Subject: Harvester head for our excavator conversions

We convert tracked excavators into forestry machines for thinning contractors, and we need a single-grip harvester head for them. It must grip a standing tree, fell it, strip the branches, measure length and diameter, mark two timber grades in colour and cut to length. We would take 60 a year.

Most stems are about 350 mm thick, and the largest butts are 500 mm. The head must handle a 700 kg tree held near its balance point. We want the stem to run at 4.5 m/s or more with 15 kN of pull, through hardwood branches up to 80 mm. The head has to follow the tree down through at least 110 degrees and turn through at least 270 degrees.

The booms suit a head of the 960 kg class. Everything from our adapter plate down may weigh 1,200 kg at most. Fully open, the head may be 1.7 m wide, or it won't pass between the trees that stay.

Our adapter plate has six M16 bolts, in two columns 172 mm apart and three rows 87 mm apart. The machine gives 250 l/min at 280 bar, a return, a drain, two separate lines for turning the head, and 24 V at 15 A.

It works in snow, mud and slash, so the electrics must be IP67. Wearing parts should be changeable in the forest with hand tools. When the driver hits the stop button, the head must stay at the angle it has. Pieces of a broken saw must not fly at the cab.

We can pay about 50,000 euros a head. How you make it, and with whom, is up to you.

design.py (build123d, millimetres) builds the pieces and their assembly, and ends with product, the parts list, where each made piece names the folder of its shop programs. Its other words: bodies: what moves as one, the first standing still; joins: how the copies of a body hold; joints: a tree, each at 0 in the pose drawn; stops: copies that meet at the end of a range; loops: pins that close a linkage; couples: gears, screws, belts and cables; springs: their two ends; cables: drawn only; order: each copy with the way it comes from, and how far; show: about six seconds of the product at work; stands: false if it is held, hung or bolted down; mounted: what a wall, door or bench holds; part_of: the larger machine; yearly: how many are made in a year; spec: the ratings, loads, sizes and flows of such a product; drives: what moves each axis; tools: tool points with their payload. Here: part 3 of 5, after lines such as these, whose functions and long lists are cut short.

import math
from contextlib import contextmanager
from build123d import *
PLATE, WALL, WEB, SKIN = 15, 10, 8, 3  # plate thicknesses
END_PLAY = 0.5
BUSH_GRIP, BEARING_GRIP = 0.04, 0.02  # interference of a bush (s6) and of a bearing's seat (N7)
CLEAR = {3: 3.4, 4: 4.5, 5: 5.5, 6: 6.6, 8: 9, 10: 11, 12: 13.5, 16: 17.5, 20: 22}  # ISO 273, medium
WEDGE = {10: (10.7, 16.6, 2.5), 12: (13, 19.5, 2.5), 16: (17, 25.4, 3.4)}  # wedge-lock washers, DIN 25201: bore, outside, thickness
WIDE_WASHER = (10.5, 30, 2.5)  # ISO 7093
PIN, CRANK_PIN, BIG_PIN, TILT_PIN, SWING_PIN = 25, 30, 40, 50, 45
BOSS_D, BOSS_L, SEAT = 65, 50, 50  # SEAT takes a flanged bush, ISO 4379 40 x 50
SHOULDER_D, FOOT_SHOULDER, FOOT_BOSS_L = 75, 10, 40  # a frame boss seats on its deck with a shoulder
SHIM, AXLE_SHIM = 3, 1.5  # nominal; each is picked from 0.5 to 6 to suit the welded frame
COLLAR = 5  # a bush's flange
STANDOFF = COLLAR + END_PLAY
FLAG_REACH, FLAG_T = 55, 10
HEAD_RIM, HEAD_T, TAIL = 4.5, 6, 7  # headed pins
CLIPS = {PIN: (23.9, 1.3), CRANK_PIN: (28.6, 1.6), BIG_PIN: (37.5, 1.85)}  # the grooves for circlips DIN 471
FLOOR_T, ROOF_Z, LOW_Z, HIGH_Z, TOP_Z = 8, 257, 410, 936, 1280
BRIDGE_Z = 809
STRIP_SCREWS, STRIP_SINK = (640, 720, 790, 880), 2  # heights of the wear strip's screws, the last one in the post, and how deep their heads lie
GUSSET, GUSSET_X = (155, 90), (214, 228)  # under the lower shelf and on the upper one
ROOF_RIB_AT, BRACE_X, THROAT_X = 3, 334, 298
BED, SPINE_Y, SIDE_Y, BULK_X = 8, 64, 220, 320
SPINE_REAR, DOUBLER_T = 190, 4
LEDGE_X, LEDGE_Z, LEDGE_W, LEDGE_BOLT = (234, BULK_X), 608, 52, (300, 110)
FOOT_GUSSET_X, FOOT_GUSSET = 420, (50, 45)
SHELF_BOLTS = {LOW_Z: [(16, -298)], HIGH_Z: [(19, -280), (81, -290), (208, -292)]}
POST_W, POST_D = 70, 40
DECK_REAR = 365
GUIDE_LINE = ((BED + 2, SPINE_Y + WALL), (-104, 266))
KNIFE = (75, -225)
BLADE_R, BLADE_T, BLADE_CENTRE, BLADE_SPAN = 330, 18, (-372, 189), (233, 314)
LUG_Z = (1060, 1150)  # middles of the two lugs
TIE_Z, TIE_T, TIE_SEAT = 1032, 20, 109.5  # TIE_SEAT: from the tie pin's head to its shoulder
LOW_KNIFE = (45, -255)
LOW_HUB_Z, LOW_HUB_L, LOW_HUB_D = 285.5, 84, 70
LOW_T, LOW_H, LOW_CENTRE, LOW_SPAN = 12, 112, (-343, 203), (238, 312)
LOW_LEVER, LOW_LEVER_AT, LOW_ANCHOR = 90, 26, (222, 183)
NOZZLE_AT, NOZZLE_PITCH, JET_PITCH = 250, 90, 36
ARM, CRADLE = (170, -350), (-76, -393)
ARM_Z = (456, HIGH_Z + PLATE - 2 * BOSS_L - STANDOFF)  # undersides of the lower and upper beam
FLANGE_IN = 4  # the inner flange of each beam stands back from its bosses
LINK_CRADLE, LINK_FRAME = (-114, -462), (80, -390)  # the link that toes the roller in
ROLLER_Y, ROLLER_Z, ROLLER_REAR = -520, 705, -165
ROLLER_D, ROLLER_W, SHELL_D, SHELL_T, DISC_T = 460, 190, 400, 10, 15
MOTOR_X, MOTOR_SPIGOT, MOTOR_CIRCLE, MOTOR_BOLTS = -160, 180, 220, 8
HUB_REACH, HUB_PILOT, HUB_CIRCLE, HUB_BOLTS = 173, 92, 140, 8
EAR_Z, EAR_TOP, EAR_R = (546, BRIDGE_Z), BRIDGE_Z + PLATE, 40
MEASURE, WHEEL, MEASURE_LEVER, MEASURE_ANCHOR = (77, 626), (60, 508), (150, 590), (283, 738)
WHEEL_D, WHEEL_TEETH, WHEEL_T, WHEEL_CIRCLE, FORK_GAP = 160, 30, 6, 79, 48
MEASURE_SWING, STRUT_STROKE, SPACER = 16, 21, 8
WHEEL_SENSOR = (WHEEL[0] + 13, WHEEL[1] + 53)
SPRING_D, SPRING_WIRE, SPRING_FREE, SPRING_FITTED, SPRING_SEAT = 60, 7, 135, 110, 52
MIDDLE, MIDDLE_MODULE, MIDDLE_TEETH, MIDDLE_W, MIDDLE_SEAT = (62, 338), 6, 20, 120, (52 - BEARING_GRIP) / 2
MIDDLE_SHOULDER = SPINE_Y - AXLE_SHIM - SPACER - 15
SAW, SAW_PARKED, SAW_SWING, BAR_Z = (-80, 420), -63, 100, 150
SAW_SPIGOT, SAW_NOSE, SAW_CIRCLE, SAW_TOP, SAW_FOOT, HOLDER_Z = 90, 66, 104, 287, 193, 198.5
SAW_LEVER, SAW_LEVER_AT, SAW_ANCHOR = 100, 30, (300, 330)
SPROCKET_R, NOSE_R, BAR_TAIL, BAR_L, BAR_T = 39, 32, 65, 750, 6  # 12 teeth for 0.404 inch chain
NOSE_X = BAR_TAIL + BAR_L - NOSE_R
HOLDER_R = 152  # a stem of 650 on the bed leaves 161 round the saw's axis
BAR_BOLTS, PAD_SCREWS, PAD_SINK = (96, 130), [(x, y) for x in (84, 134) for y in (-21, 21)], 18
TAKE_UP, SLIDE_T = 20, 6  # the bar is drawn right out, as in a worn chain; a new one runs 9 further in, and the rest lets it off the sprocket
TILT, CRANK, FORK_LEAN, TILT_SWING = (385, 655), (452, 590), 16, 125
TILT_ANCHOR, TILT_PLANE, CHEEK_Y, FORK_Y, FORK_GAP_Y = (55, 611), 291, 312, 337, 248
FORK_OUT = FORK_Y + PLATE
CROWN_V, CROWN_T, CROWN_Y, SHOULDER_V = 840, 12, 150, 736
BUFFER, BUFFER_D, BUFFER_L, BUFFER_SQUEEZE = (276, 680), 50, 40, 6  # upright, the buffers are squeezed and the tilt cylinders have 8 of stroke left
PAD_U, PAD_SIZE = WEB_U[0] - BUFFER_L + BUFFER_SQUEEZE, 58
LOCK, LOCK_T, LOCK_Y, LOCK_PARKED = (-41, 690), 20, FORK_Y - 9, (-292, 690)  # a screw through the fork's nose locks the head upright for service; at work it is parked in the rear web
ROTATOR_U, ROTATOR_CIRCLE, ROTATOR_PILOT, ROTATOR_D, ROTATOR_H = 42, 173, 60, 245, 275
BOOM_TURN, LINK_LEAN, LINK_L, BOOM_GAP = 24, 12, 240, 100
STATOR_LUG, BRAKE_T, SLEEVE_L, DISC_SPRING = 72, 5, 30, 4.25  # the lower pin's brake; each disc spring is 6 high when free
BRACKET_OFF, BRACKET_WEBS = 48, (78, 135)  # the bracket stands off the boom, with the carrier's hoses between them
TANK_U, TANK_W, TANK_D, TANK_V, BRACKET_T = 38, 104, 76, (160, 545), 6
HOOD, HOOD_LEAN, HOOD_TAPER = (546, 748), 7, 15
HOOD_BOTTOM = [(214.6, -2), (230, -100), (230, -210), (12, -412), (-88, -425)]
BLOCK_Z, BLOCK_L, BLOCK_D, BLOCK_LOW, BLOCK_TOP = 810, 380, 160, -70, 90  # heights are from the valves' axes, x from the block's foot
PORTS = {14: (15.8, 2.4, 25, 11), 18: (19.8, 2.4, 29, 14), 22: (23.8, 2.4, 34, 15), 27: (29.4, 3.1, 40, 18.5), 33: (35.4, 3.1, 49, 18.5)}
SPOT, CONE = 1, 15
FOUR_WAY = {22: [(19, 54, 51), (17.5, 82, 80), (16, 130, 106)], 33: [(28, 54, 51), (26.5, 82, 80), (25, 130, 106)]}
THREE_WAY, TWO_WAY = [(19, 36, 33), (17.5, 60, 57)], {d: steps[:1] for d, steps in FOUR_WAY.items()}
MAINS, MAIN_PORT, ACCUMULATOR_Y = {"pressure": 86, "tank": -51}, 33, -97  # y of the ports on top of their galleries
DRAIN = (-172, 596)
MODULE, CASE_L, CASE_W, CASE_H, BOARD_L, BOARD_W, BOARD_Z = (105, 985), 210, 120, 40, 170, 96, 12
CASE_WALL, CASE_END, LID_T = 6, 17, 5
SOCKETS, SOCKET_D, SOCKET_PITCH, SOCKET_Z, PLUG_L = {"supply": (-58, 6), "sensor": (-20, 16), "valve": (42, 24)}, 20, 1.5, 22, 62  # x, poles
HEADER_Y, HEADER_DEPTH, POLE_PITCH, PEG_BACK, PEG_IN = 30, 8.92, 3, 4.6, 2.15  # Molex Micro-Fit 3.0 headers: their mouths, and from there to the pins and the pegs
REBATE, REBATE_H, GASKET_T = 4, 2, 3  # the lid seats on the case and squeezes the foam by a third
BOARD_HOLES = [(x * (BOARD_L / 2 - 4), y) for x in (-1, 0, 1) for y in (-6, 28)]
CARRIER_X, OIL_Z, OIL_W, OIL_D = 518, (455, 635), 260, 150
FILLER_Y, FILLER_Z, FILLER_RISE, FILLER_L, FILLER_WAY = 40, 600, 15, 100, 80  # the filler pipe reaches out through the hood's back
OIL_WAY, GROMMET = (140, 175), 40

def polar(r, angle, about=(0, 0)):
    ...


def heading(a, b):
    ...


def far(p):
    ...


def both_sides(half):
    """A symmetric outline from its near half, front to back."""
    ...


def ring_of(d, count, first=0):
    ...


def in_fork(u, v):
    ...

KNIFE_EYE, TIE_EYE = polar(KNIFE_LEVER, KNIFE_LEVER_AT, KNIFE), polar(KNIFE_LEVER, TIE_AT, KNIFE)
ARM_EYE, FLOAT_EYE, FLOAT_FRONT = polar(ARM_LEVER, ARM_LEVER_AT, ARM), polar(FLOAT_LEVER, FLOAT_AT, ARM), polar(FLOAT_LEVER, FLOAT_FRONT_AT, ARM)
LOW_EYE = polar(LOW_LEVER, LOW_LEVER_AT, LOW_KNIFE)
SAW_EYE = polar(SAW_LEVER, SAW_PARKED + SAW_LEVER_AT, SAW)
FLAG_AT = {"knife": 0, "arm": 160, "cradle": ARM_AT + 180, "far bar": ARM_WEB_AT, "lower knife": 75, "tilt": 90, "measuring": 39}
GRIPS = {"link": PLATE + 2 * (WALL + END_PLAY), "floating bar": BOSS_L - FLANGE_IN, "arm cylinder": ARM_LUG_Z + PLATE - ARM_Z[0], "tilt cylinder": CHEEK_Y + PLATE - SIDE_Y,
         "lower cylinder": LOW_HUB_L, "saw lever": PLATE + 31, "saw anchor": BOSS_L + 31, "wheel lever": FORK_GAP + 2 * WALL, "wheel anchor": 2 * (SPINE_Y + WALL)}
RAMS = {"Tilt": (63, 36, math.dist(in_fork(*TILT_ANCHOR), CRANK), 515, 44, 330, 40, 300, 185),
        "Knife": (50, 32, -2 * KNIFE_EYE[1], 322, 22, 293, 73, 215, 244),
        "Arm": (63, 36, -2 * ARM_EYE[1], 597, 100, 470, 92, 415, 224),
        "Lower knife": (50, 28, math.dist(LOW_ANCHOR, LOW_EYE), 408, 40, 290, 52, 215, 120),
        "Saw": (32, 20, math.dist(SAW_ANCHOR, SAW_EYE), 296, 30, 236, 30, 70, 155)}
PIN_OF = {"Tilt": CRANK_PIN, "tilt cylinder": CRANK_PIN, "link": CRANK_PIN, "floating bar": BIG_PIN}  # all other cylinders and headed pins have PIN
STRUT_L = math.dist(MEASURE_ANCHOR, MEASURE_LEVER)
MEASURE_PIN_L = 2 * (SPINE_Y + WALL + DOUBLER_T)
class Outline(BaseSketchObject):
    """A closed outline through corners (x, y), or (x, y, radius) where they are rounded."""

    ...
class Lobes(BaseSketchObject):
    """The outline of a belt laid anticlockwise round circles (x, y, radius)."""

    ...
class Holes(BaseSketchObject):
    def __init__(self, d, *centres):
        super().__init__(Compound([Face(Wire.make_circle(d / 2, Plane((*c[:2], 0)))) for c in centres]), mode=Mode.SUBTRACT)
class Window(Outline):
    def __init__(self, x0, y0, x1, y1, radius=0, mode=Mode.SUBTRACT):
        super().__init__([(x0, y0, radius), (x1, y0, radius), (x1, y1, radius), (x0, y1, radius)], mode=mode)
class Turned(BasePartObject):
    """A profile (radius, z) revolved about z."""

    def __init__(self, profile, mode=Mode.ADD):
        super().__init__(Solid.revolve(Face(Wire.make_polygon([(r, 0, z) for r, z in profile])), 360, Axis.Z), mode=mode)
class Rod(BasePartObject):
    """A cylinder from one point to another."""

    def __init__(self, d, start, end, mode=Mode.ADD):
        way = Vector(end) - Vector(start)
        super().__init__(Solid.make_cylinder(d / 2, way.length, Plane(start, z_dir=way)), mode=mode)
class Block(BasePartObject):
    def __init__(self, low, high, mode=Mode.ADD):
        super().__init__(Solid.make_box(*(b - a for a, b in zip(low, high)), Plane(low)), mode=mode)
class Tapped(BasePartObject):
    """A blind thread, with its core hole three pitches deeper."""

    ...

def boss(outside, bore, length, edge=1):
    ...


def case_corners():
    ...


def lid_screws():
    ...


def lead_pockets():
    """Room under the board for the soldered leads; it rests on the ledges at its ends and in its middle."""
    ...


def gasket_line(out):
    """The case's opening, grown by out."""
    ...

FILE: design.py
def make_module_case():
    y = CASE_W / 2 - CASE_WALL
    with BuildPart() as part:
        with BuildSketch():
            Rectangle(CASE_L, CASE_W)
            Holes(CLEAR[6], *case_corners())
        extrude(amount=CASE_H)
        with BuildSketch(Plane.XY.offset(BOARD_Z)):
            Window(*gasket_line(0), Mode.ADD)
        extrude(amount=CASE_H, mode=Mode.SUBTRACT)
        with BuildSketch(Plane.XY.offset(CASE_H - REBATE_H)):
            Window(*gasket_line(REBATE), Mode.ADD)
        extrude(amount=REBATE_H, mode=Mode.SUBTRACT)
        with BuildSketch(Plane.XY.offset(BOARD_Z - 5)):
            for corners in lead_pockets():
                Window(*corners, 9, Mode.ADD)
        extrude(amount=CASE_H, mode=Mode.SUBTRACT)
        for p in BOARD_HOLES:
            Tapped(3, 7, (*p, BOARD_Z), (0, 0, -1))
        for p in lid_screws():
            Tapped(4, 12, (*p, CASE_H), (0, 0, -1))
        for x, _ in SOCKETS.values():
            Rod(SOCKET_D, (x, y, SOCKET_Z), (x, CASE_W / 2, SOCKET_Z), Mode.SUBTRACT)
    return part.part


def make_module_lid():
    with BuildPart() as part:
        with BuildSketch():
            Rectangle(CASE_L, CASE_W)
            for x, y in case_corners():
                Window(x - 20 * (x < 0) - 6 * (x > 0), y - 20 * (y < 0) - 6 * (y > 0), x + 20 * (x > 0) + 6 * (x < 0), y + 20 * (y > 0) + 6 * (y < 0), 5)
            Holes(CLEAR[4], *lid_screws())
        extrude(amount=LID_T)
    return part.part


def make_module_gasket():
    with BuildPart() as part:
        with BuildSketch():
            Window(*gasket_line(REBATE - 0.1), Mode.ADD)
            Window(*gasket_line(0))
        extrude(amount=GASKET_T)
    return part.part


def make_module_board():
    with BuildPart() as part:
        with BuildSketch():
            RectangleRounded(BOARD_L, BOARD_W, 6)
            Holes(3.2, *BOARD_HOLES)
            for x, poles in SOCKETS.values():
                peg = POLE_PITCH * (poles / 2 - 1) / 2 - PEG_IN
                Holes(3, *((x + dx, HEADER_Y - PEG_BACK) for dx in ((-peg, peg) if poles > 6 else (0,))))
        extrude(amount=1.6)
    return part.part


# ---------------------------------------------------------------- bought parts

SPANNER = {6: (10, 4), 8: (13, 5.3), 10: (16, 6.4), 12: (18, 7.5), 16: (24, 10)}  # ISO 4017: across flats, head
CAP = {3: (5.5, 2.5), 4: (7, 3), 6: (10, 5), 10: (16, 8), 12: (18, 10), 16: (24, 14)}  # ISO 4762: head, key
LOCK_NUT = {10: (16, 8.4, 11.4), 20: (30, 18, 24)}  # ISO 7040: across flats, hexagon, height


def shank(d, length):
    return [(0, -length), (d / 2 - d / 20, -length), (d / 2, d / 20 - length), (d / 2, 0)]


def hexagon(flats, z, height, mode=Mode.ADD):
    with BuildSketch(Plane.XY.offset(z)) as head:
        RegularPolygon(flats / 2, 6, major_radius=False)
    return extrude(head.sketch, amount=height, mode=mode)


def make_bolt(d, length):
    with BuildPart() as part:
        Turned([*shank(d, length), (0, 0)])
        hexagon(SPANNER[d][0], 0, SPANNER[d][1])
    return part.part


def make_cap_screw(d, length):
    r = CAP[d][0] / 2
    with BuildPart() as part:
        Turned([*shank(d, length), (r, 0), (r, 0.9 * d), (r - 0.1 * d, d), (0, d)])
        hexagon(CAP[d][1], 0.45 * d, d, Mode.SUBTRACT)
    return part.part


def make_sunk_screw():
    """ISO 10642 M8 x 16; z = 0 is the top of its head."""
    with BuildPart() as part:
        Turned([*shank(8, 16)[:3], (4, -4), (8, 0), (0, 0)])
        hexagon(5, -3, 4, Mode.SUBTRACT)
    return part.part


def make_lock_nut(d):
    flats, body, height = LOCK_NUT[d]
    with BuildPart() as part:
        hexagon(flats, 0, body)
        Turned([(0, body), (0.47 * flats, body), (0.4 * flats, height), (0, height)])
        Rod(d, (0, 0, 0), (0, 0, height), Mode.SUBTRACT)
    return part.part


def make_circlip(d):
    root, width = CLIPS[d]
    with BuildPart() as part:
        with BuildSketch():
            with Locations((-0.7, 0)):
                Circle(root / 2 + 2.3)
            Window(root / 2 - 2, -5.5, root / 2 + 4.3, 5.5, 1.5, Mode.ADD)
            Holes(root, (0, 0))
            Window(0, -1.5, d, 1.5)
            Holes(2, *((root / 2 + 2, y) for y in (-3.4, 3.4)))
        extrude(amount=width - 0.1)
    return part.part


def make_bush(bore, outside, length, flange):
    """ISO 4379; the flange lies above z = 0, the body below."""
    b, r = bore / 2, (outside + BUSH_GRIP) / 2
    with BuildPart() as part:
        Turned([(b, COLLAR - length), (r - 0.8, COLLAR - length), (r, COLLAR + 2 - length), (r, 0), (flange / 2, 0), (flange / 2, COLLAR), (b + 0.8, COLLAR), (b, COLLAR - 0.8)])
    return part.part


def make_ring(bore, outside, width):
    return boss(outside, bore, width, 0.3)


def make_washer(bore, outside, thickness):
    with BuildPart() as part:
        with BuildSketch():
            Circle(outside / 2)
            Holes(bore, (0, 0))
        extrude(amount=thickness)
    return part.part


def make_nipple():
    with BuildPart() as part:
        Turned([*shank(6, 5), (2.2, 0), (2.2, 7), (3.2, 9), (3.2, 11), (2, 13), (0, 13)])
        hexagon(7, 0, 3.5)
    return part.part


def make_buffer():
    with BuildPart() as part:
        Turned([*shank(10, 8), (BUFFER_D / 2, 0), (BUFFER_D / 2, BUFFER_L - 4), (BUFFER_D / 2 - 4, BUFFER_L), (0, BUFFER_L)])
    return part.part


SENSOR_X = 36


def port_z(name):
    return 21 if RAMS[name][0] > 40 else 12


def eye_r(name):
    return min(RAMS[name][0] / 2 + 8, PIN_OF.get(name, PIN) / 2 + 15.5)


def make_barrel(name):
    """x runs from the base pin toward the rod, the pin lies along z, the ports look toward +y."""
    bore, rod, _, _, start, end, width, ports, stroke = RAMS[name]
    r, eye, z = bore / 2 + 5, eye_r(name), port_z(name)
    with BuildPart() as part:
        Rod(2 * eye, (0, 0, -width / 2), (0, 0, width / 2))
        Block((0, -eye + 8, -min(width / 2, r - 12)), (start + 2, eye - 8, min(width / 2, r - 12)))
        Rod(2 * r, (start, 0, 0), (end, 0, 0))
        Block((ports - 16, 0, -z - 11), (ports + 16, r + 3, z + 11))
        for s in (-1, 1):
            Rod(18, (ports, 0, s * z), (ports, r + 22, s * z))
        Rod(bore, (start + 9, 0, 0), (start + 25 + stroke, 0, 0), Mode.SUBTRACT)
        Rod(rod + 0.1, (start + 9, 0, 0), (end, 0, 0), Mode.SUBTRACT)
        Rod(PIN_OF.get(name, PIN), (0, 0, -width), (0, 0, width), Mode.SUBTRACT)
        if name == "Knife":  # the diameter sensor
            for x in (70, end - 40):
                Block((x, r - 2, -6), (x + 20, r + 12, 6))
            Rod(18, (SENSOR_X, r + 15, 0), (end - 4, r + 15, 0))
            Rod(6.2, (SENSOR_X + 4, r + 15, 0), (end, r + 15, 0), Mode.SUBTRACT)
    return part.part


def make_piston_rod(name):
    bore, rod, length, shut, start, _, width, *_ = RAMS[name]
    eye, piston = eye_r(name), start + 9 + length - shut
    with BuildPart() as part:
        Rod(bore - 0.1, (piston, 0, 0), (piston + 16, 0, 0))
        Rod(rod, (piston, 0, 0), (length, 0, 0))
        Rod(2 * eye, (length, 0, -width / 2), (length, 0, width / 2))
        Rod(PIN_OF.get(name, PIN), (length, 0, -width), (length, 0, width), Mode.SUBTRACT)
        if name == "Knife":
            Block((length - 6, 20, -6), (length + 6, bore / 2 + 25, 6))
            Rod(6, (SENSOR_X + 8, bore / 2 + 20, 0), (length, bore / 2 + 20, 0))
    return part.part


def make_strut_barrel():
    with BuildPart() as part:
        Rod(42, (0, 0, 1 - SPINE_Y), (0, 0, SPINE_Y - 1))
        Rod(40, (0, 0, 0), (128, 0, 0))
        Rod(SPRING_D + 2, (SPRING_SEAT - 6, 0, 0), (SPRING_SEAT, 0, 0))
        for z in (-36, 36):
            Rod(16, (0, 0, z), (0, 36, z))
        Rod(25, (98 - STRUT_STROKE, 0, 0), (112, 0, 0), Mode.SUBTRACT)
        Rod(16.1, (110, 0, 0), (128, 0, 0), Mode.SUBTRACT)
        Rod(PIN, (0, 0, -SPINE_Y), (0, 0, SPINE_Y), Mode.SUBTRACT)
    return part.part


def make_strut_rod():
    seat = SPRING_SEAT + SPRING_FITTED
    with BuildPart() as part:
        Rod(24.9, (98, 0, 0), (111.5, 0, 0))
        Rod(16, (98, 0, 0), (seat, 0, 0))
        Rod(12, (seat, 0, 0), (seat + 16, 0, 0))
    return part.part


def make_strut_eye():
    seat = SPRING_SEAT + SPRING_FITTED
    with BuildPart() as part:
        Rod(SPRING_D + 2, (seat, 0, 0), (seat + 6, 0, 0))
        Rod(30, (seat, 0, 0), (STRUT_L, 0, 0))
        Rod(42, (STRUT_L, 0, 1 - FORK_GAP / 2), (STRUT_L, 0, FORK_GAP / 2 - 1))
        Rod(PIN, (STRUT_L, 0, -FORK_GAP), (STRUT_L, 0, FORK_GAP), Mode.SUBTRACT)
        Rod(12, (seat, 0, 0), (seat + 19, 0, 0), Mode.SUBTRACT)
    return part.part


MOTOR_PORTS = [(-33, 30), (0, 18), (33, 30)]  # across the valve cover, and hose size: A, drain, B
MOTOR_PORT_Z, MOTOR_NOSE = -102, HUB_REACH - 25


def make_feed_motor():
    """z runs forward from the motor plate; the ports look toward +x."""
    with BuildPart() as part:
        Turned([(0, -122), (58, -122), (66, -114), (66, -15), (MOTOR_SPIGOT / 2 - 1, -15), (MOTOR_SPIGOT / 2, -14), (MOTOR_SPIGOT / 2, 0), (125, 0), (125, 15), (97, 15), (97, 85), (88, 94), (65, 140), (65, MOTOR_NOSE), (35, MOTOR_NOSE),
                (35, 90), (60, 90), (60, 60), (35, 60), (35, 20), (0, 20)])
        for y, d in MOTOR_PORTS:
            Rod(d + 2, (30, y, MOTOR_PORT_Z), (74, y, MOTOR_PORT_Z))
        for x, y in ring_of(MOTOR_CIRCLE, MOTOR_BOLTS, 22.5):
            Rod(CLEAR[12], (x, y, 0), (x, y, 15), Mode.SUBTRACT)
    return part.part


def make_feed_shaft():
    with BuildPart() as part:
        Turned([(0, 20.5), (34.95, 20.5), (34.95, 60.05), (59.9, 60.05), (59.9, 89.95), (34.95, 89.95), (34.95, MOTOR_NOSE + 0.5),
                (88, MOTOR_NOSE + 0.5), (88, HUB_REACH), (HUB_PILOT / 2, HUB_REACH), (HUB_PILOT / 2, HUB_REACH + DISC_T), (HUB_PILOT / 2 - 2, HUB_REACH + DISC_T + 2), (0, HUB_REACH + DISC_T + 2)])
        for x, y in ring_of(HUB_CIRCLE, HUB_BOLTS):
            Rod(16, (x, y, MOTOR_NOSE), (x, y, HUB_REACH), Mode.SUBTRACT)
    return part.part


ROTATOR_PORTS = [(*polar(100, a), 215) for a in (108, 144)]  # between the cover's bolts, behind the link


def make_rotator_stator():
    r = ROTATOR_D / 2
    with BuildPart() as part:
        Turned([(60, 52), (r - 4, 52), (r, 56), (r, 92), (r - 3, 94), (r, 96), (r, 128), (r - 3, 130), (r, 132), (r, 158), (r - 10, 168), (80, 172), (66, 196), (0, 196), (0, 150), (60, 150), (60, 94), (90, 94), (90, 70), (60, 70)])
        with BuildSketch(Plane.XZ):
            Outline([(-58, 190), (58, 190), (46, ROTATOR_H + 46, 45), (-46, ROTATOR_H + 46, 45)])
            Holes(SWING_PIN, (0, ROTATOR_H))
        extrude(amount=STATOR_LUG / 2, both=True)
        for x, y in ring_of(200, 10, 18):
            Rod(22, (x, y, 160), (x, y, 184))
        for x, y, z in ROTATOR_PORTS:
            Rod(22, (x, y, 165), (x, y, z))
    return part.part


def make_rotator_rotor():
    with BuildPart() as part:
        Turned([(0, -8), (ROTATOR_PILOT / 2 - 1, -8), (ROTATOR_PILOT / 2, -7), (ROTATOR_PILOT / 2, 0), (104, 0), (106, 2), (106, 10), (100, 12), (100, 51.5), (59.9, 51.5), (59.9, 70.05), (89.9, 70.05), (89.9, 93.95), (59.9, 93.95), (59.9, 149.5), (0, 149.5)])
        for x, y in ring_of(190, 12):
            Rod(20, (x, y, 5), (x, y, 51.5))
        for x, y in ring_of(ROTATOR_CIRCLE, 6):
            Rod(16, (x, y, 0), (x, y, 34), Mode.SUBTRACT)
    return part.part


def make_damper():
    with BuildPart() as part:
        Turned([(CLEAR[16] / 2, 0), (56, 0), (56, 14), (52, 16), (52, 62), (46, 68), (18, 68), (18, 20), (CLEAR[16] / 2, 20)])
    return part.part


def make_disc_spring():
    """DIN 2093 B 90, as fitted; its inner edge bears at z = 0."""
    with BuildPart() as part:
        Turned([(23, 0), (24.5, 0), (45, DISC_SPRING - 3.5), (45, DISC_SPRING), (43.5, DISC_SPRING), (23, 3.5)])
    return part.part


def make_saw_motor():
    """Bent-axis motor on a two-bolt flange at z = 0."""
    lean = Vector(math.sin(math.radians(40)), 0, math.cos(math.radians(40)))
    with BuildPart() as part:
        Turned([(12.6, -85), (32, -85), (SAW_NOSE / 2 - 0.05, -83), (SAW_NOSE / 2 - 0.05, 0), (64, 0), (64, 14), (38, 14), (38, 52), (0, 52), (0, -5), (12.6, -5)])
        Rod(74, (0, 0, 42), Vector(0, 0, 42) + lean * 72)
        Block((40, -36, 60), (84, 36, 108))
        for y, z, d in SAW_PORTS:
            Rod(d + 2, (80, y, z), (112, y, z))
        for x, y in ring_of(SAW_CIRCLE, 2, 90):
            Rod(CLEAR[12], (x, y, 0), (x, y, 14), Mode.SUBTRACT)
    return part.part


SAW_PORTS = [(-18, 90, 28), (18, 90, 28), (0, 66, 14)]


def make_saw_shaft():
    end = BAR_Z - 9 - SAW_TOP
    with BuildPart() as part:
        Turned([(5, end), (11, end), (11, end + 18), (12.5, end + 18), (12.5, -5.5), (0, -5.5), (0, end + 24), (5, end + 24)])
        Block((8, -3, end), (13.5, 3, end + 18))  # key, DIN 6885 6 x 6
    return part.part


def make_sprocket():
    with BuildPart() as part:
        Turned([(11.02, -9), (SPROCKET_R + 3, -9), (SPROCKET_R + 3, -4.5), (SPROCKET_R, -4.5), (SPROCKET_R, 4.5), (SPROCKET_R + 3, 4.5), (SPROCKET_R + 3, 9), (11.02, 9)])
        Block((8, -3.02, -9), (13.8, 3.02, 9), Mode.SUBTRACT)
    return part.part


def make_guide_bar():
    with BuildPart() as part:
        with BuildSketch():
            Lobes((0, 0, SPROCKET_R - 0.3), (NOSE_X, 0, NOSE_R - 0.3))
            Window(-50, -50, BAR_TAIL, 50)
            Holes(12.4, *((x, 0) for x in BAR_BOLTS))
        extrude(amount=BAR_T / 2, both=True)
        with BuildSketch(Plane((NOSE_X, 0, 0))):
            Circle(NOSE_R + 1)
            Holes(20, (0, 0))
        extrude(amount=1.1, both=True, mode=Mode.SUBTRACT)
    return part.part


def make_nose_wheel():
    with BuildPart() as part:
        Turned([(10.05, -1), (NOSE_R, -1), (NOSE_R, 1), (10.05, 1)])
    return part.part


def make_saw_chain():
    cutters = [(x, s * (SPROCKET_R + 7 + (NOSE_R - SPROCKET_R) * x / NOSE_X), s) for x in range(60, NOSE_X - 20, 41) for s in (-1, 1)]
    with BuildPart() as part:
        with BuildSketch():
            Lobes((0, 0, SPROCKET_R + 8), (NOSE_X, 0, NOSE_R + 8))
            for x, y, s in cutters:
                Outline([(x - 8 * s, y), (x + 8 * s, y), (x + 9 * s, y + 7 * s), (x - 8 * s, y + 4 * s)])
            Lobes((0, 0, SPROCKET_R), (NOSE_X, 0, NOSE_R), mode=Mode.SUBTRACT)
        extrude(amount=4, both=True)
    return part.part


TENSIONER_H = HOLDER_Z - BAR_Z - BAR_T / 2
TENSIONER_PORTS = [(x, 46, 24) for x in (112, 132)]  # chain oil, tension


def tongue(x0, x1, play, mode=Mode.ADD):
    """The T on which the tensioner's slide runs."""
    Block((x0, -9 - play, SLIDE_T), (x1, 9 + play, 15), mode)
    Block((x0, -12 - play, 15 - play), (x1, 12 + play, 29 + play), mode)


def make_tensioner():
    with BuildPart() as part:
        with BuildSketch(Plane.XY.offset(SLIDE_T + 0.05)):
            Window(BAR_TAIL - 3, -32, HOLDER_R - 5, 32, 8, Mode.ADD)
            Holes(CLEAR[10], *PAD_SCREWS)
        extrude(amount=TENSIONER_H - SLIDE_T - 0.05)
        tongue(BAR_BOLTS[0] - 9 - TAKE_UP, BAR_BOLTS[1] + 9, 0.05, Mode.SUBTRACT)
        for p in PAD_SCREWS:
            Rod(17.5, (*p, 0), (*p, PAD_SINK), Mode.SUBTRACT)
        for x, y, z in TENSIONER_PORTS:
            Rod(14, (x, 31, z), (x, y, z))
    return part.part


def make_tensioner_slide():
    with BuildPart() as part:
        with BuildSketch():
            Window(BAR_TAIL + 5, -32, HOLDER_R - 5, 32, 8, Mode.ADD)
            Holes(17.5, *PAD_SCREWS)
        extrude(amount=SLIDE_T)
        tongue(BAR_BOLTS[0] - 9, BAR_BOLTS[1] + 9, 0)
        for x in BAR_BOLTS:
            Rod(12, (x, 0, 0), (x, 0, 26), Mode.SUBTRACT)
    return part.part


def make_sensor(d, inside, outside):
    with BuildPart() as part:
        Turned([*shank(d, inside), (d / 2, outside), (0, outside)])
        hexagon(d + 5, 0, 5)
    return part.part


MARKER_PORTS = (12, 25, 38)  # two dyes and the lead between them


def make_marking_unit():
    with BuildPart() as part:
        with BuildSketch():
            Outline([(-66, -14, 6), (66, -14, 6), (66, 30, 18), (-66, 30, 18)])
        extrude(amount=50)
        for s in (-1, 1):
            for x in (s * NOZZLE_PITCH / 2, s * JET_PITCH / 2):
                Rod(10, (x, 0, 0), (x, 0, 22), Mode.SUBTRACT)
        for z in MARKER_PORTS:
            Rod(10, (-60, 0, z), (-74, 0, z))
    return part.part


def make_marking_nozzle():
    """Reaches through the knife's rib, and sprays toward +x under the blade and down at the cut."""
    with BuildPart() as part:
        Turned([*shank(10, PLATE + 12), (7, 0), (7, 11), (5, 13), (0, 13)])
        hexagon(14, 0, 5)
        Rod(3, (0, 0, -PLATE - 12), (0, 0, 6), Mode.SUBTRACT)
        Rod(1.5, (0, 0, 5), (9, 0, 13), Mode.SUBTRACT)
    return part.part


def make_cap():
    with BuildPart() as part:
        Turned([*shank(27, 14), (26, 0), (26, 22), (22, 26), (0, 26)])
        for x, y in ring_of(56, 10):
            Rod(9, (x, y, 4), (x, y, 26), Mode.SUBTRACT)
    return part.part


FITTING_L = {"Adaptor": 52, "Tee": 52, "Holding valve": 60, "Rod holding valve": 60, "Flow divider": 76}


def port_stud(d):
    return shank(d, PORTS[d][3])


def branches(d, length):
    for s in (-1, 1):
        Rod(d + 1, (0, 0, length - 14), (0, s * 14, length + 16))


def make_fitting(d, tee=False):
    """Port adaptor with the hose's crimped end on it."""
    length = FITTING_L["Adaptor"]
    with BuildPart() as part:
        Turned([*port_stud(d), (d / 2 + 1, 0), (d / 2 + 1, length), (0, length)])
        hexagon(d + 4, 0, 9)
        hexagon(d + 4, 13, 12)
        if tee:
            branches(d, length)
        Rod(d - 10, (0, 0, -20), (0, 0, 28), Mode.SUBTRACT)
    return part.part


HOLD_COIL = (-42, 15, 32)


def make_holding_valve(turned=False):
    """turned: its coil lies along the branches, not across them."""
    length = FITTING_L["Holding valve"]
    with BuildPart() as part:
        Turned([*port_stud(18), (10, 0), (10, 14), (0, 14)])
        hexagon(22, 0, 9)
        Block((-18, -19, 14), (18, 19, length - 8))
        Rod(2 * HOLD_COIL[1], (0, 0, HOLD_COIL[2]), (0, 58, HOLD_COIL[2]) if turned else (-58, 0, HOLD_COIL[2]))
        branches(18, length)
        Rod(8, (0, 0, -20), (0, 0, 28), Mode.SUBTRACT)
    return part.part


def make_flow_divider():
    length = FITTING_L["Flow divider"]
    with BuildPart() as part:
        Turned([*port_stud(27), (14, 0), (14, 14), (0, 14)])
        hexagon(31, 0, 9)
        Block((-25, -28, 14), (45, 28, length - 6))
        branches(27, length)
        Rod(17, (0, 0, -20), (0, 0, 28), Mode.SUBTRACT)
    return part.part


DRAIN_PORTS = (-28, 0, 28)


def make_drain_block():
    with BuildPart() as part:
        Turned([*shank(18, 12), (0, 0)])
        Block((-18, -44, 0), (18, 44, 32))
        Rod(20, (0, 0, 0), (0, 0, 62))
        for y in DRAIN_PORTS:
            Rod(19, (0, y, 16), (-48, y, 16))
    return part.part


ELBOW_END = (80, 0, 32)


def make_elbow():
    with BuildPart() as part:
        Turned([*port_stud(MAIN_PORT), (19, 0), (19, 52), (0, 52)])
        hexagon(41, 0, 10)
        Rod(36, (0, 0, ELBOW_END[2]), ELBOW_END)
        Rod(23, (0, 0, -20), (0, 0, ELBOW_END[2]), Mode.SUBTRACT)
    return part.part


def make_plug(d):
    with BuildPart() as part:
        Turned([*port_stud(d), (d / 2 + 2.5, 0), (d / 2 + 2.5, 5), (0, 5)])
        hexagon({14: 6, 22: 10, 27: 12}[d], -4, 9, Mode.SUBTRACT)
    return part.part

def cartridge_nose(d, steps):
    """A screw-in valve's profile from its tip to its flange: waisted, with a sealing land in each step of its cavity."""
    waist, stud = steps[-1][0] / 2 - 2.5, PORTS[d][3]
    lands = [(r, SPOT - seal + dz) for bore, _, seal in steps[::-1] for r, dz in ((waist, -1.5), (bore / 2 - 0.03, -1.5), (bore / 2 - 0.03, 1.5), (waist, 1.5))]
    return [(0, lands[0][1]), *lands[1:], (waist, -stud), (d / 2, -stud), (d / 2, 0)]


def make_cartridge(d, steps, height, setting=False):
    """setting: it has a setting screw with a lock nut."""
    with BuildPart() as part:
        Turned([*cartridge_nose(d, steps), (d / 2 - 1, 0), (d / 2 - 1, height), (0, height)])
        hexagon(d + 4, 0, 8)
        if setting:
            Rod(10, (0, 0, height), (0, 0, height + 14))
            hexagon(16, height, 6)
            hexagon(4, height + 9, 5, Mode.SUBTRACT)
    return part.part


def make_reducer():
    """Its lands part the spool's inlet, the supply and the relief gallery."""
    return make_cartridge(22, THREE_WAY, 34, setting=True)


def make_cavity_plug():
    """Leaves the spool's inlet open to the supply, and shuts off the relief gallery."""
    return make_cartridge(22, THREE_WAY[:1], 8)


UNION_L, UNION_NUT, FERRULE, HOSE_END_BEND = 30, 10, 34, 45


def make_bulkhead_union(d):
    """An elbow whose long leg passes through the bracket, z = 0 to -PLATE; its other leg looks toward +x and takes the carrier's hose."""
    middle = -PLATE - BRACKET_OFF / 2
    with BuildPart() as part:
        Turned([(0, middle - d / 2 - 2), (d / 2 + 2, middle - d / 2 - 2), (d / 2 + 2, -PLATE), (d / 2, -PLATE), (d / 2, UNION_L), (0, UNION_L)])
        hexagon(d + 8, -PLATE - 6, 6)
        Rod(d, (0, 0, middle), (d + 20, 0, middle))
        Rod(d - 10, (0, 0, middle), (0, 0, UNION_L), Mode.SUBTRACT)
        Rod(d - 11, (0, 0, middle), (d + 20, 0, middle), Mode.SUBTRACT)
    return part.part


def make_union_nut(d):
    with BuildPart() as part:
        hexagon(d + 8, 0, UNION_NUT)
        Rod(d, (0, 0, 0), (0, 0, UNION_NUT), Mode.SUBTRACT)
    return part.part


def ferrule(d, along):
    """A point on the axis of a hose end's ferrule."""
    x, z = polar(along, 90 - HOSE_END_BEND, polar(d, 180 - HOSE_END_BEND, (d, 8)))
    return x, 0, z


def make_hose_end(d):
    """Swivel nut, a tube that bends toward +x, and the ferrule; z = 0 is the union's tip."""
    with BuildPart() as part:
        hexagon(d + 8, -14, 22)
        with BuildSketch(Plane.XY.offset(8)):
            Circle(d / 2 - 2)
        revolve(axis=Axis((d, 0, 8), (0, 1, 0)), revolution_arc=HOSE_END_BEND)
        Rod(d + 5, ferrule(d, 0), ferrule(d, FERRULE))
        Rod(d, (0, 0, -14), (0, 0, 0), Mode.SUBTRACT)
    return part.part


VALVE_L = 112


def make_valve(d):
    """Screw-in four-way spool valve with two coils."""
    with BuildPart() as part:
        Turned([*cartridge_nose(d, FOUR_WAY[d]), (8, 0), (8, 12), (19, 12), (19, 55), (16, 56), (19, 57), (19, 100), (9, 100), (9, VALVE_L), (0, VALVE_L)])
        hexagon(d + 4, 0, 11)
        Block((0, -8, 44), (20.5, 8, 68))
    return part.part


def make_accumulator():
    with BuildPart() as part:
        Turned([*port_stud(18), (12, 0), (12, 66), (0, 66)])
        hexagon(24, 0, 14)
        with Locations((0, 0, 108)):
            Sphere(49)
        Rod(22, (0, 0, 150), (0, 0, 170))
    return part.part


def make_oil_pump():
    with BuildPart() as part:
        Turned([(0, -150), (5, -150), (5, -14), (13.5, -14), (13.5, 0), (26, 0), (26, 50), (20, 56), (0, 56)])
    return part.part


def make_socket():
    with BuildPart() as part:
        Turned([*shank(SOCKET_D, CASE_WALL), (11.5, 0), (11.5, 20), (0, 20)])
        hexagon(24, 0, 4)
    return part.part


def make_harness_plug():
    """z = 0 is the face of the case."""
    with BuildPart() as part:
        Turned([(11.5, 8), (14, 8), (14, 28), (13, 29), (13, PLUG_L), (0, PLUG_L), (0, 20), (11.5, 20)])
    return part.part


def make_edge_guard(x0, y0, x1, y1, radius, t=WALL):
    """A U-profile round a window in a plate of thickness t."""
    with BuildPart() as part:
        for out, z, height in ((0, 0, t), (5, -2, 2), (5, t, 2)):
            with BuildSketch(Plane.XY.offset(z)):
                Window(x0 - out, y0 - out, x1 + out, y1 + out, radius + out, Mode.ADD)
                Window(x0 + 2, y0 + 2, x1 - 2, y1 - 2, radius - 2)
            extrude(amount=height)
    return part.part


def make_grommet():
    r = GROMMET / 2
    with BuildPart() as part:
        Turned([(r - 4, -3), (r + 3, -3), (r + 3, 0), (r, 0), (r, WALL), (r + 3, WALL), (r + 3, WALL + 3), (r - 4, WALL + 3)])
    return part.part


def make_tank_outlet():
    with BuildPart() as part:
        Turned([*shank(27, 12), (16, 0), (16, 4), (0, 4)])
        Rod(12, (0, 0, 0), (0, 0, 10))
    return part.part


# ---------------------------------------------------------------- where each copy goes, in the order of assembly

UP, DOWN, FRONT, BACK = (0, 0, 1), (0, 0, -1), (-1, 0, 0), (1, 0, 0)
NEAR, FAR = (0, -1, 0), (0, 1, 0)
SIDES = {-1: "near", 1: "far"}
places, bodies, joins, order = {}, {"boom": []}, [], []
benches = [order]


def on(point, z_dir=UP, x_dir=None):
    return Location(Plane(tuple(point), x_dir=x_dir and tuple(x_dir), z_dir=tuple(z_dir)))


def lying(xy, z, turn=0):
    return Pos(*xy[:2], z) * Rot(0, 0, turn)


def upright(y, xz=(0, 0)):
    """For a plate drawn in x and z; its thickness runs from y toward -y."""
    return on((xz[0], y, xz[1]), NEAR, BACK)


def across(x, yz=(0, 0)):
    """For a plate drawn in y and z; its thickness runs from x toward +x."""
    return on((x, *yz), BACK, FAR)


def sided(side, place, t=None):
    """A place on the near side, or its mirror image: a plate t thick is turned over, anything else is symmetric about its own XZ plane."""
    if side < 0:
        return place
    p, flip = Plane(place), lambda v: Vector(v.X, -v.Y, v.Z)
    return on(flip(p.origin), flip(p.z_dir), flip(p.x_dir)) if t is None else on(flip(p.origin + p.z_dir * t), -flip(p.z_dir), flip(p.x_dir))


def spot(place, *point):
    return [round(v, 3) for v in (place * Pos(*point)).position]


def way(place, *vector):
    return [round(b - a, 5) for a, b in zip(place.position, (place * Pos(*(vector or UP))).position)]


def copy_of(piece, body, place):
    places.setdefault(piece, []).append(place)
    name = latest(piece)
    bodies.setdefault(body, []).append(name)
    return name


def step(names, come=None, travel=None, **how):
    benches[-1].append({"put": list(names), **({"from": list(come), "travel": travel} if come else {}), **how})


def fit(piece, body, place, come=None, travel=60, weld=(), press=None, **how):
    """One copy in a step of its own, welded (MAG fillets) to some copies or pressed into one."""
    name = copy_of(piece, body, place)
    step([name], come, travel, **how)
    joins.extend([name, other, "weld"] for other in weld)
    joins.extend([[name, press, "press"]] if press else [])
    return name


def screw(piece, body, spots, travel=50):
    """Copies that all go in along their own axis, which is the same for all."""
    names = [copy_of(piece, body, place) for place in spots]
    step(names, way(spots[0]), travel)
    return names


def locked(piece, body, spots, travel=50):
    """The same, each on a wedge-lock washer. Screws without one go in with thread-locking compound."""
    d = int(piece.split("M")[1].split("x")[0])
    screw(f"Lock washer M{d}", body, spots, 12)
    screw(piece, body, [place * Pos(0, 0, WEDGE[d][2]) for place in spots], travel)


def washed(piece, body, spots, travel=50):
    """The same for M10, each on a wide washer."""
    screw("Wide washer M10", body, spots, 12)
    screw(piece, body, [place * Pos(0, 0, WIDE_WASHER[2]) for place in spots], travel)


@contextmanager
def aside(name, come, travel=None, **how):
    """What is fitted inside is built on a bench and then goes in as one."""
    benches.append([])
    yield
    steps = benches.pop()
    benches[-1].append({"group": name, "steps": steps})
    step([f"@{name}"], come, travel, **how)


def bushes(piece, body, hub, place, length):
    for end in (place * Pos(0, 0, length), place * Rot(180, 0, 0)):
        fit(piece, body, end, way(end), 45, press=hub)


def way_out(place, length, then):
    """Along the place's axis, and then on to the open where that is still inside the frame."""
    return [way(place, 0, 0, length), *map(list, then)]


def keep(piece, body, place, length, *then):
    """A ground pin and its keeper; place is the pin's outer end, with x toward the keeper's bolt."""
    for name, at, travel in ((piece, (0, 0, 0), length + 5), ("Keeper", (0, 0, 0), 10), ("Lock washer M12", (0, 0, FLAG_T), 10),
                             ("Bolt M12x25", (0, 0, FLAG_T + WEDGE[12][2]), 30), ("Bolt M10x20", (FLAG_REACH, 0, FLAG_T), 25)):
        fit(name, body, place * Pos(*at), path=way_out(place, travel, then))


def latest(piece):
    return f"{piece}-{len(places[piece])}"


def clevis(kind, body, place, lug, *then):
    """A headed pin, driven into the lug under its head, and its circlip."""
    pin = fit(f"{kind.capitalize()} pin", body, place, press=lug, path=way_out(place, GRIPS[kind] + TAIL + 2, then))
    d = PIN_OF.get(kind, PIN)
    joins.append([fit(f"Circlip {d}", body, place * Pos(0, 0, -GRIPS[kind] - END_PLAY - CLIPS[d][1]), way(place, *DOWN), TAIL), pin, "snap"])


def line_eyes(body, plate, spots, pin):
    for place in spots:
        fit(f"Eye bush {pin}", body, place, way(place), TIE_T + 5, press=plate)


def shim(body, place):
    """Lies on the boss under a hub, whose lower end is at place."""
    fit("Shim 40", body, place * Pos(0, 0, -STANDOFF - SHIM), UP, 10)


def link_bar(piece, body, a, b, z, pin, come, travel):
    """A bar from a to b, with a bush in each eye."""
    with aside(body, come, travel):
        line_eyes(body, fit(piece, body, lying(a, z, heading(a, b))), [lying(p, z) for p in (a, b)], pin)


def pin_and_nut(piece, body, place, grip):
    fit(piece, body, place, way(place), grip + 30)
    fit("Lock nut M20", body, place * Pos(0, 0, -grip) * Rot(180, 0, 0), way(place, *DOWN), 30)


def ram(name, body, place, come=None, travel=None, **how):
    step([copy_of(f"{name} barrel", f"{body} barrel", place), copy_of(f"{name} rod", f"{body} rod", place)], come, travel, **how)


def between(a, b, pin):
    return on(a, pin, Vector(b) - Vector(a))


def xz(p, y=0):
    return p[0], y, p[1]


FORK = Pos(*xz(TILT)) * Rot(0, -FORK_LEAN, 0)
ROTOR = FORK * Pos(ROTATOR_U, 0, CROWN_V)
STATOR = ROTOR * Rot(0, 0, -BOOM_TURN)
BOOM = STATOR * Pos(0, 0, ROTATOR_H) * Rot(0, LINK_LEAN, 0) * Pos(0, 0, LINK_L)
HOOD_AT = Pos(*xz(HOOD)) * Rot(0, -HOOD_LEAN, 0)
BLOCK = Pos(BULK_X + WALL, 0, BLOCK_Z)
DRAIN_BLOCK = on((BULK_X + WALL, *DRAIN), BACK, UP)
CASE = across(BULK_X + WALL, MODULE)
SAW_ARM = lying(SAW, 0, SAW_PARKED)
DECK = ROOF_Z + WALL
KNIFE_RAM_Z, ARM_RAM_Z, LOW_RAM_Z, SAW_RAM_Z = sum(LUG_Z) / 2, ARM_Z[0] + GRIPS["arm cylinder"] / 2, LOW_HUB_Z + LOW_HUB_L / 2, HOLDER_Z + PLATE + 15.5
FLOAT_Z, TOE_Z = ARM_Z[1] + (BOSS_L + FLANGE_IN - PLATE) / 2, (BRIDGE_Z - END_PLAY - WALL, EAR_TOP + END_PLAY)
KNIFE_RAM = between((*KNIFE_EYE, KNIFE_RAM_Z), (*far(KNIFE_EYE), KNIFE_RAM_Z), DOWN)
ARM_RAM = between((*ARM_EYE, ARM_RAM_Z), (*far(ARM_EYE), ARM_RAM_Z), DOWN)
LOW_RAM = between((*LOW_ANCHOR, LOW_RAM_Z), (*LOW_EYE, LOW_RAM_Z), UP)
SAW_RAM = between((*SAW_ANCHOR, SAW_RAM_Z), (*SAW_EYE, SAW_RAM_Z), UP)
STRUT = between(xz(MEASURE_ANCHOR), xz(MEASURE_LEVER), NEAR)
TILT_RAM = {s: between(xz(in_fork(*TILT_ANCHOR), s * TILT_PLANE), xz(CRANK, s * TILT_PLANE), NEAR) for s in SIDES}
MOTOR = {s: on((MOTOR_X, -s * ROLLER_Y, ROLLER_Z), FRONT, DOWN) for s in SIDES}
SAW_MOTOR = lying(SAW, SAW_TOP)
DYE_TANK = {s: FORK * on((TANK_U, s * (FORK_OUT + BRACKET_T), TANK_V[0] + (s < 0) * (TANK_V[1] - TANK_V[0])), (0, 0, s), BACK) for s in SIDES}
OIL_TANK = on((CARRIER_X + WALL + SKIN, 0, OIL_Z[0]), UP, NEAR)
FILLER = Pos(CARRIER_X + WALL + SKIN + OIL_D, FILLER_Y, FILLER_Z) * Rot(0, 90 - FILLER_RISE, 0)
MARKER = lying(LOW_KNIFE, LOW_HUB_Z + PLATE) * lying(polar(BLADE_R + LOW_T + 20, NOZZLE_AT, LOW_CENTRE), 0, NOZZLE_AT - 90)
BRACKET = BOOM * across(BOOM_GAP / 2 + PLATE + BRACKET_OFF)
HOOD_FACE = HOOD_AT * on((HOOD_BOTTOM[0][0], 0, HOOD_BOTTOM[0][1]), (HOOD_BOTTOM[0][0] - HOOD_BOTTOM[1][0], 0, HOOD_BOTTOM[0][1] - HOOD_BOTTOM[1][1]), NEAR)


def weld_frame():
    F = "frame"
    roof = fit("Saw roof", F, Pos(0, 0, ROOF_Z))
    hub = fit("Knife foot boss", F, lying(LOW_KNIFE, DECK + FOOT_SHOULDER - FOOT_BOSS_L), UP, weld=[roof])
    fit("Roof rib", F, lying(LOW_KNIFE, ROOF_Z, ROOF_RIB_AT) * upright(PLATE / 2, (BOSS_D / 2, 0)), DOWN, weld=[roof, hub])
    fit("Saw housing", F, lying(SAW, SAW_FOOT), UP, 90, [roof])
    fit("Small boss", F, lying(SAW_ANCHOR, SAW_RAM_Z + 15.5), UP, weld=[roof])
    skirts = [fit(piece, F, Pos(0, 0, FLOOR_T), DOWN, weld=[roof]) for piece in ("Rear skirt", "End skirt")]
    fit("Saw floor", F, Pos(), DOWN, weld=skirts)
    webs = [fit("Foot web", F, sided(s, upright(-SPINE_Y), WALL), UP, weld=[roof]) for s in SIDES]
    turn = heading(*GUIDE_LINE)
    guide = fit("Stem guide", F, on((*polar(4, turn, GUIDE_LINE[0]), DECK), (*polar(1, turn - 90), 0), (*polar(1, turn), 0)), UP, weld=[roof])
    low = fit("Lower shelf", F, Pos(0, 0, LOW_Z), UP, weld=[*webs, guide])
    fit("Pin boss", F, on((*LOW_KNIFE, LOW_Z + PLATE), DOWN), DOWN, 20, [low])
    for s in SIDES:
        fit("Arm foot boss", F, sided(s, lying(ARM, ARM_Z[0] - STANDOFF - SHIM - BOSS_L)), UP, weld=[low])
    spine = [fit("Spine plate", F, sided(s, upright(-SPINE_Y), WALL), UP, weld=[low]) for s in SIDES]
    for s, plate in zip(SIDES, spine):
        fit("Spine doubler", F, sided(s, upright(-SPINE_Y - WALL), DOUBLER_T), (0, s, 0), weld=[plate])
    fit("Spine front", F, across(BED), FRONT, weld=spine)
    bridge_plate = fit("Bridge", F, Pos(0, 0, BRIDGE_Z), UP, weld=spine)
    back = fit("Bulkhead", F, across(BULK_X), UP, 420, [low, bridge_plate, *spine])
    for s, plate in zip(SIDES, spine):
        fit("Spine ledge", F, sided(s, Pos(0, 0, LEDGE_Z), WALL), (0, s, 0), weld=[plate, back])
    post = fit("Post", F, Pos(BED + POST_D / 2, 0, BRIDGE_Z + PLATE), UP, weld=[bridge_plate])
    high = fit("Upper shelf", F, Pos(0, 0, HIGH_Z), UP, 360, [post, back])
    for s in SIDES:
        fit("Pin boss", F, sided(s, on((*ARM, HIGH_Z + PLATE), DOWN, BACK)), DOWN, 20, [high])
        hub = fit("Knife foot boss", F, sided(s, lying(KNIFE, HIGH_Z + PLATE + FOOT_SHOULDER - FOOT_BOSS_L)), UP, weld=[high])
        fit("Shelf rib", F, sided(s, upright(-SIDE_Y), WALL), DOWN, 30, [high, hub])
    sides = []
    for s, side in SIDES.items():
        with aside(f"{side} side", BACK, 440):
            plate = fit("Side plate", F, sided(s, upright(-SIDE_Y), WALL))
            fit("Tilt boss", F, sided(s, upright(-SIDE_Y, TILT)), (0, s, 0), weld=[plate])
            fit("Crank boss", F, sided(s, upright(-SIDE_Y, CRANK)), (0, s, 0), weld=[plate])
            for z in (LOW_HUB_Z, LOW_HUB_Z + LOW_HUB_L - PLATE) if s > 0 else ():
                fit("Anchor lug", F, lying(LOW_ANCHOR, z), NEAR, weld=[plate])
        joins.extend([plate, other, "weld"] for other in (roof, low, high, back, f"Shelf rib-{1 + (s > 0)}"))
        brace = fit("Cheek brace", F, sided(s, on((BRACE_X + WALL, -SIDE_Y - WALL, LOW_Z + PLATE), FRONT, NEAR), WALL), (0, s, 0), weld=[plate, low])
        web = fit("Cheek web", F, sided(s, on((DECK_REAR - 6, -SIDE_Y - WALL, LOW_Z + PLATE + 10), (-math.sin(math.radians(60)), 0, 0.5), NEAR), WALL), (0, s, 0), weld=[plate])
        fit("Tilt cheek", F, sided(s, upright(-CHEEK_Y), PLATE), (0, s, 0), weld=[web, brace, low])
        for x, z, shelf, rise in zip(GUSSET_X, (LOW_Z, HIGH_Z + PLATE), (low, high), (-1, 1)):
            fit("Shelf gusset", F, sided(s, on((x + WALL * (rise > 0), -SIDE_Y - WALL, z), (-rise, 0, 0), NEAR), WALL), (0, s, 0), weld=[plate, shelf])
        fit("Foot gusset", F, sided(s, on((FOOT_GUSSET_X + WALL, -SIDE_Y - WALL, DECK), FRONT, NEAR), WALL), (0, s, 0), weld=[plate, roof])
        sides.append(plate)
    fit("Tank carrier", F, across(CARRIER_X), BACK, weld=sides)
    top = fit("Top plate", F, Pos(0, 0, TOP_Z), UP, weld=[post, back, *sides])
    for s in SIDES:
        fit("Pin boss", F, sided(s, on((*KNIFE, TOP_Z + PLATE), DOWN, BACK)), DOWN, 20, [top])
        fit("Buffer pad", F, FORK * across(PAD_U - WALL, (s * BUFFER[0], BUFFER[1])), way(FORK, *BACK), 20, [top])
        fit("Lock lug", F, sided(s, upright(LOCK_T - LOCK_Y), LOCK_T), (0, s, 0), weld=[top])
    line_eyes(F, bridge_plate, [lying(p, BRIDGE_Z) for p in (LINK_FRAME, far(LINK_FRAME))], CRANK_PIN)
    fit("Wear strip", F, across(0), FRONT)
    screw("Sunk screw M8x16", F, [on((STRIP_SINK, 0, z), FRONT) for z in STRIP_SCREWS], 20)
    screw("Bolt M10x16", F, [on((*p, z), DOWN) for z, spots in ((LOW_Z, SHELF_BOLTS[LOW_Z]), (HIGH_Z, both_sides(SHELF_BOLTS[HIGH_Z])), (LEDGE_Z, both_sides([LEDGE_BOLT]))) for p in spots], 20)


def bearing(size, fixed, turning, place, hub):
    outer, inner = copy_of(f"Bearing {size} outer", turning, place), copy_of(f"Bearing {size} inner", fixed, place)
    step([outer, inner], way(place), 40)
    joins.append([outer, hub, "press"])


def fit_measuring():
    with aside("strut", way(STRUT, 1, 0, 0), 480):
        ram("Strut", "strut", STRUT)
        fit("Wheel spring", "strut barrel", STRUT * Pos(SPRING_SEAT, 0, 0) * Rot(0, 90, 0), way(STRUT, 1, 0, 0), 130)
        fit("Strut eye", "strut rod", STRUT, way(STRUT, 1, 0, 0), 20)
    clevis("wheel anchor", "frame", on(xz(MEASURE_ANCHOR, SPINE_Y + WALL), FAR, UP), latest("Spine plate"))
    A, W, axle = "measuring arm", "measuring wheel", upright(0, WHEEL)
    with aside("measuring unit", None, path=[[0, 0, -62], [-220, 0, 0]]):
        hub = fit("Measuring hub", A, upright(SPINE_Y - STANDOFF, MEASURE))
        for s in SIDES:
            fit("Measuring arm", A, sided(s, upright(-FORK_GAP / 2), WALL), (0, s, 0), weld=[hub])
        bushes("Bush 25", A, hub, upright(SPINE_Y - STANDOFF, MEASURE), 2 * (SPINE_Y - STANDOFF))
        with aside("wheel", (-0.5, 0, -1), 150):
            wheel_hub = fit("Wheel hub", W, axle * Rot(180, 0, 0))
            fit("Measuring wheel", W, axle * Pos(0, 0, -WHEEL_T / 2), NEAR, 30)
            screw("Screw M6x16", W, [axle * Pos(*p, WHEEL_T / 2) for p in ring_of(WHEEL_CIRCLE, 6, 30)], 25)
            bearing(6005, A, W, axle * Pos(0, 0, SPACER / 2), wheel_hub)
            fit("Spacer", A, axle * Pos(0, 0, -SPACER / 2), FAR, 30)
            bearing(6005, A, W, axle * Rot(180, 0, 0) * Pos(0, 0, SPACER / 2), wheel_hub)
        for end in (axle, axle * Rot(180, 0, 0)):
            fit("Spacer", A, end * Pos(0, 0, FORK_GAP / 2 - SPACER), (-0.5, 0, -1), 110)
        pin_and_nut("Wheel axle", A, axle * Pos(0, 0, FORK_GAP / 2 + WALL), FORK_GAP + 2 * WALL)
        screw("Length sensor", A, [upright(-FORK_GAP / 2 - WALL, WHEEL_SENSOR)], 35)
    keep("Measuring pin", "frame", upright(-MEASURE_PIN_L / 2, MEASURE) * Rot(0, 0, FLAG_AT["measuring"]), MEASURE_PIN_L)
    clevis("wheel lever", A, on(xz(MEASURE_LEVER, FORK_GAP / 2 + WALL), FAR, UP), latest("Measuring arm"))
    axle, seat = upright(0, MIDDLE), MIDDLE_SHOULDER
    with aside("middle roller", FRONT, 150):
        roller = fit("Middle roller", "middle roller", axle)
        for end in (axle, axle * Rot(180, 0, 0)):
            bearing(6205, "frame", "middle roller", end * Pos(0, 0, seat), roller)
            fit("Spacer", "frame", end * Pos(0, 0, MIDDLE_SHOULDER + 15), way(end), 20)
            if end is axle:
                fit("Long spacer", "frame", axle * Pos(0, 0, -seat), FAR, 110)
    for end in (axle, axle * Rot(180, 0, 0)):
        fit("Shim 25", "frame", end * Pos(0, 0, SPINE_Y - AXLE_SHIM), FRONT, 100)
    pin_and_nut("Middle axle", "frame", axle * Pos(0, 0, SPINE_Y + WALL), 2 * (SPINE_Y + WALL))
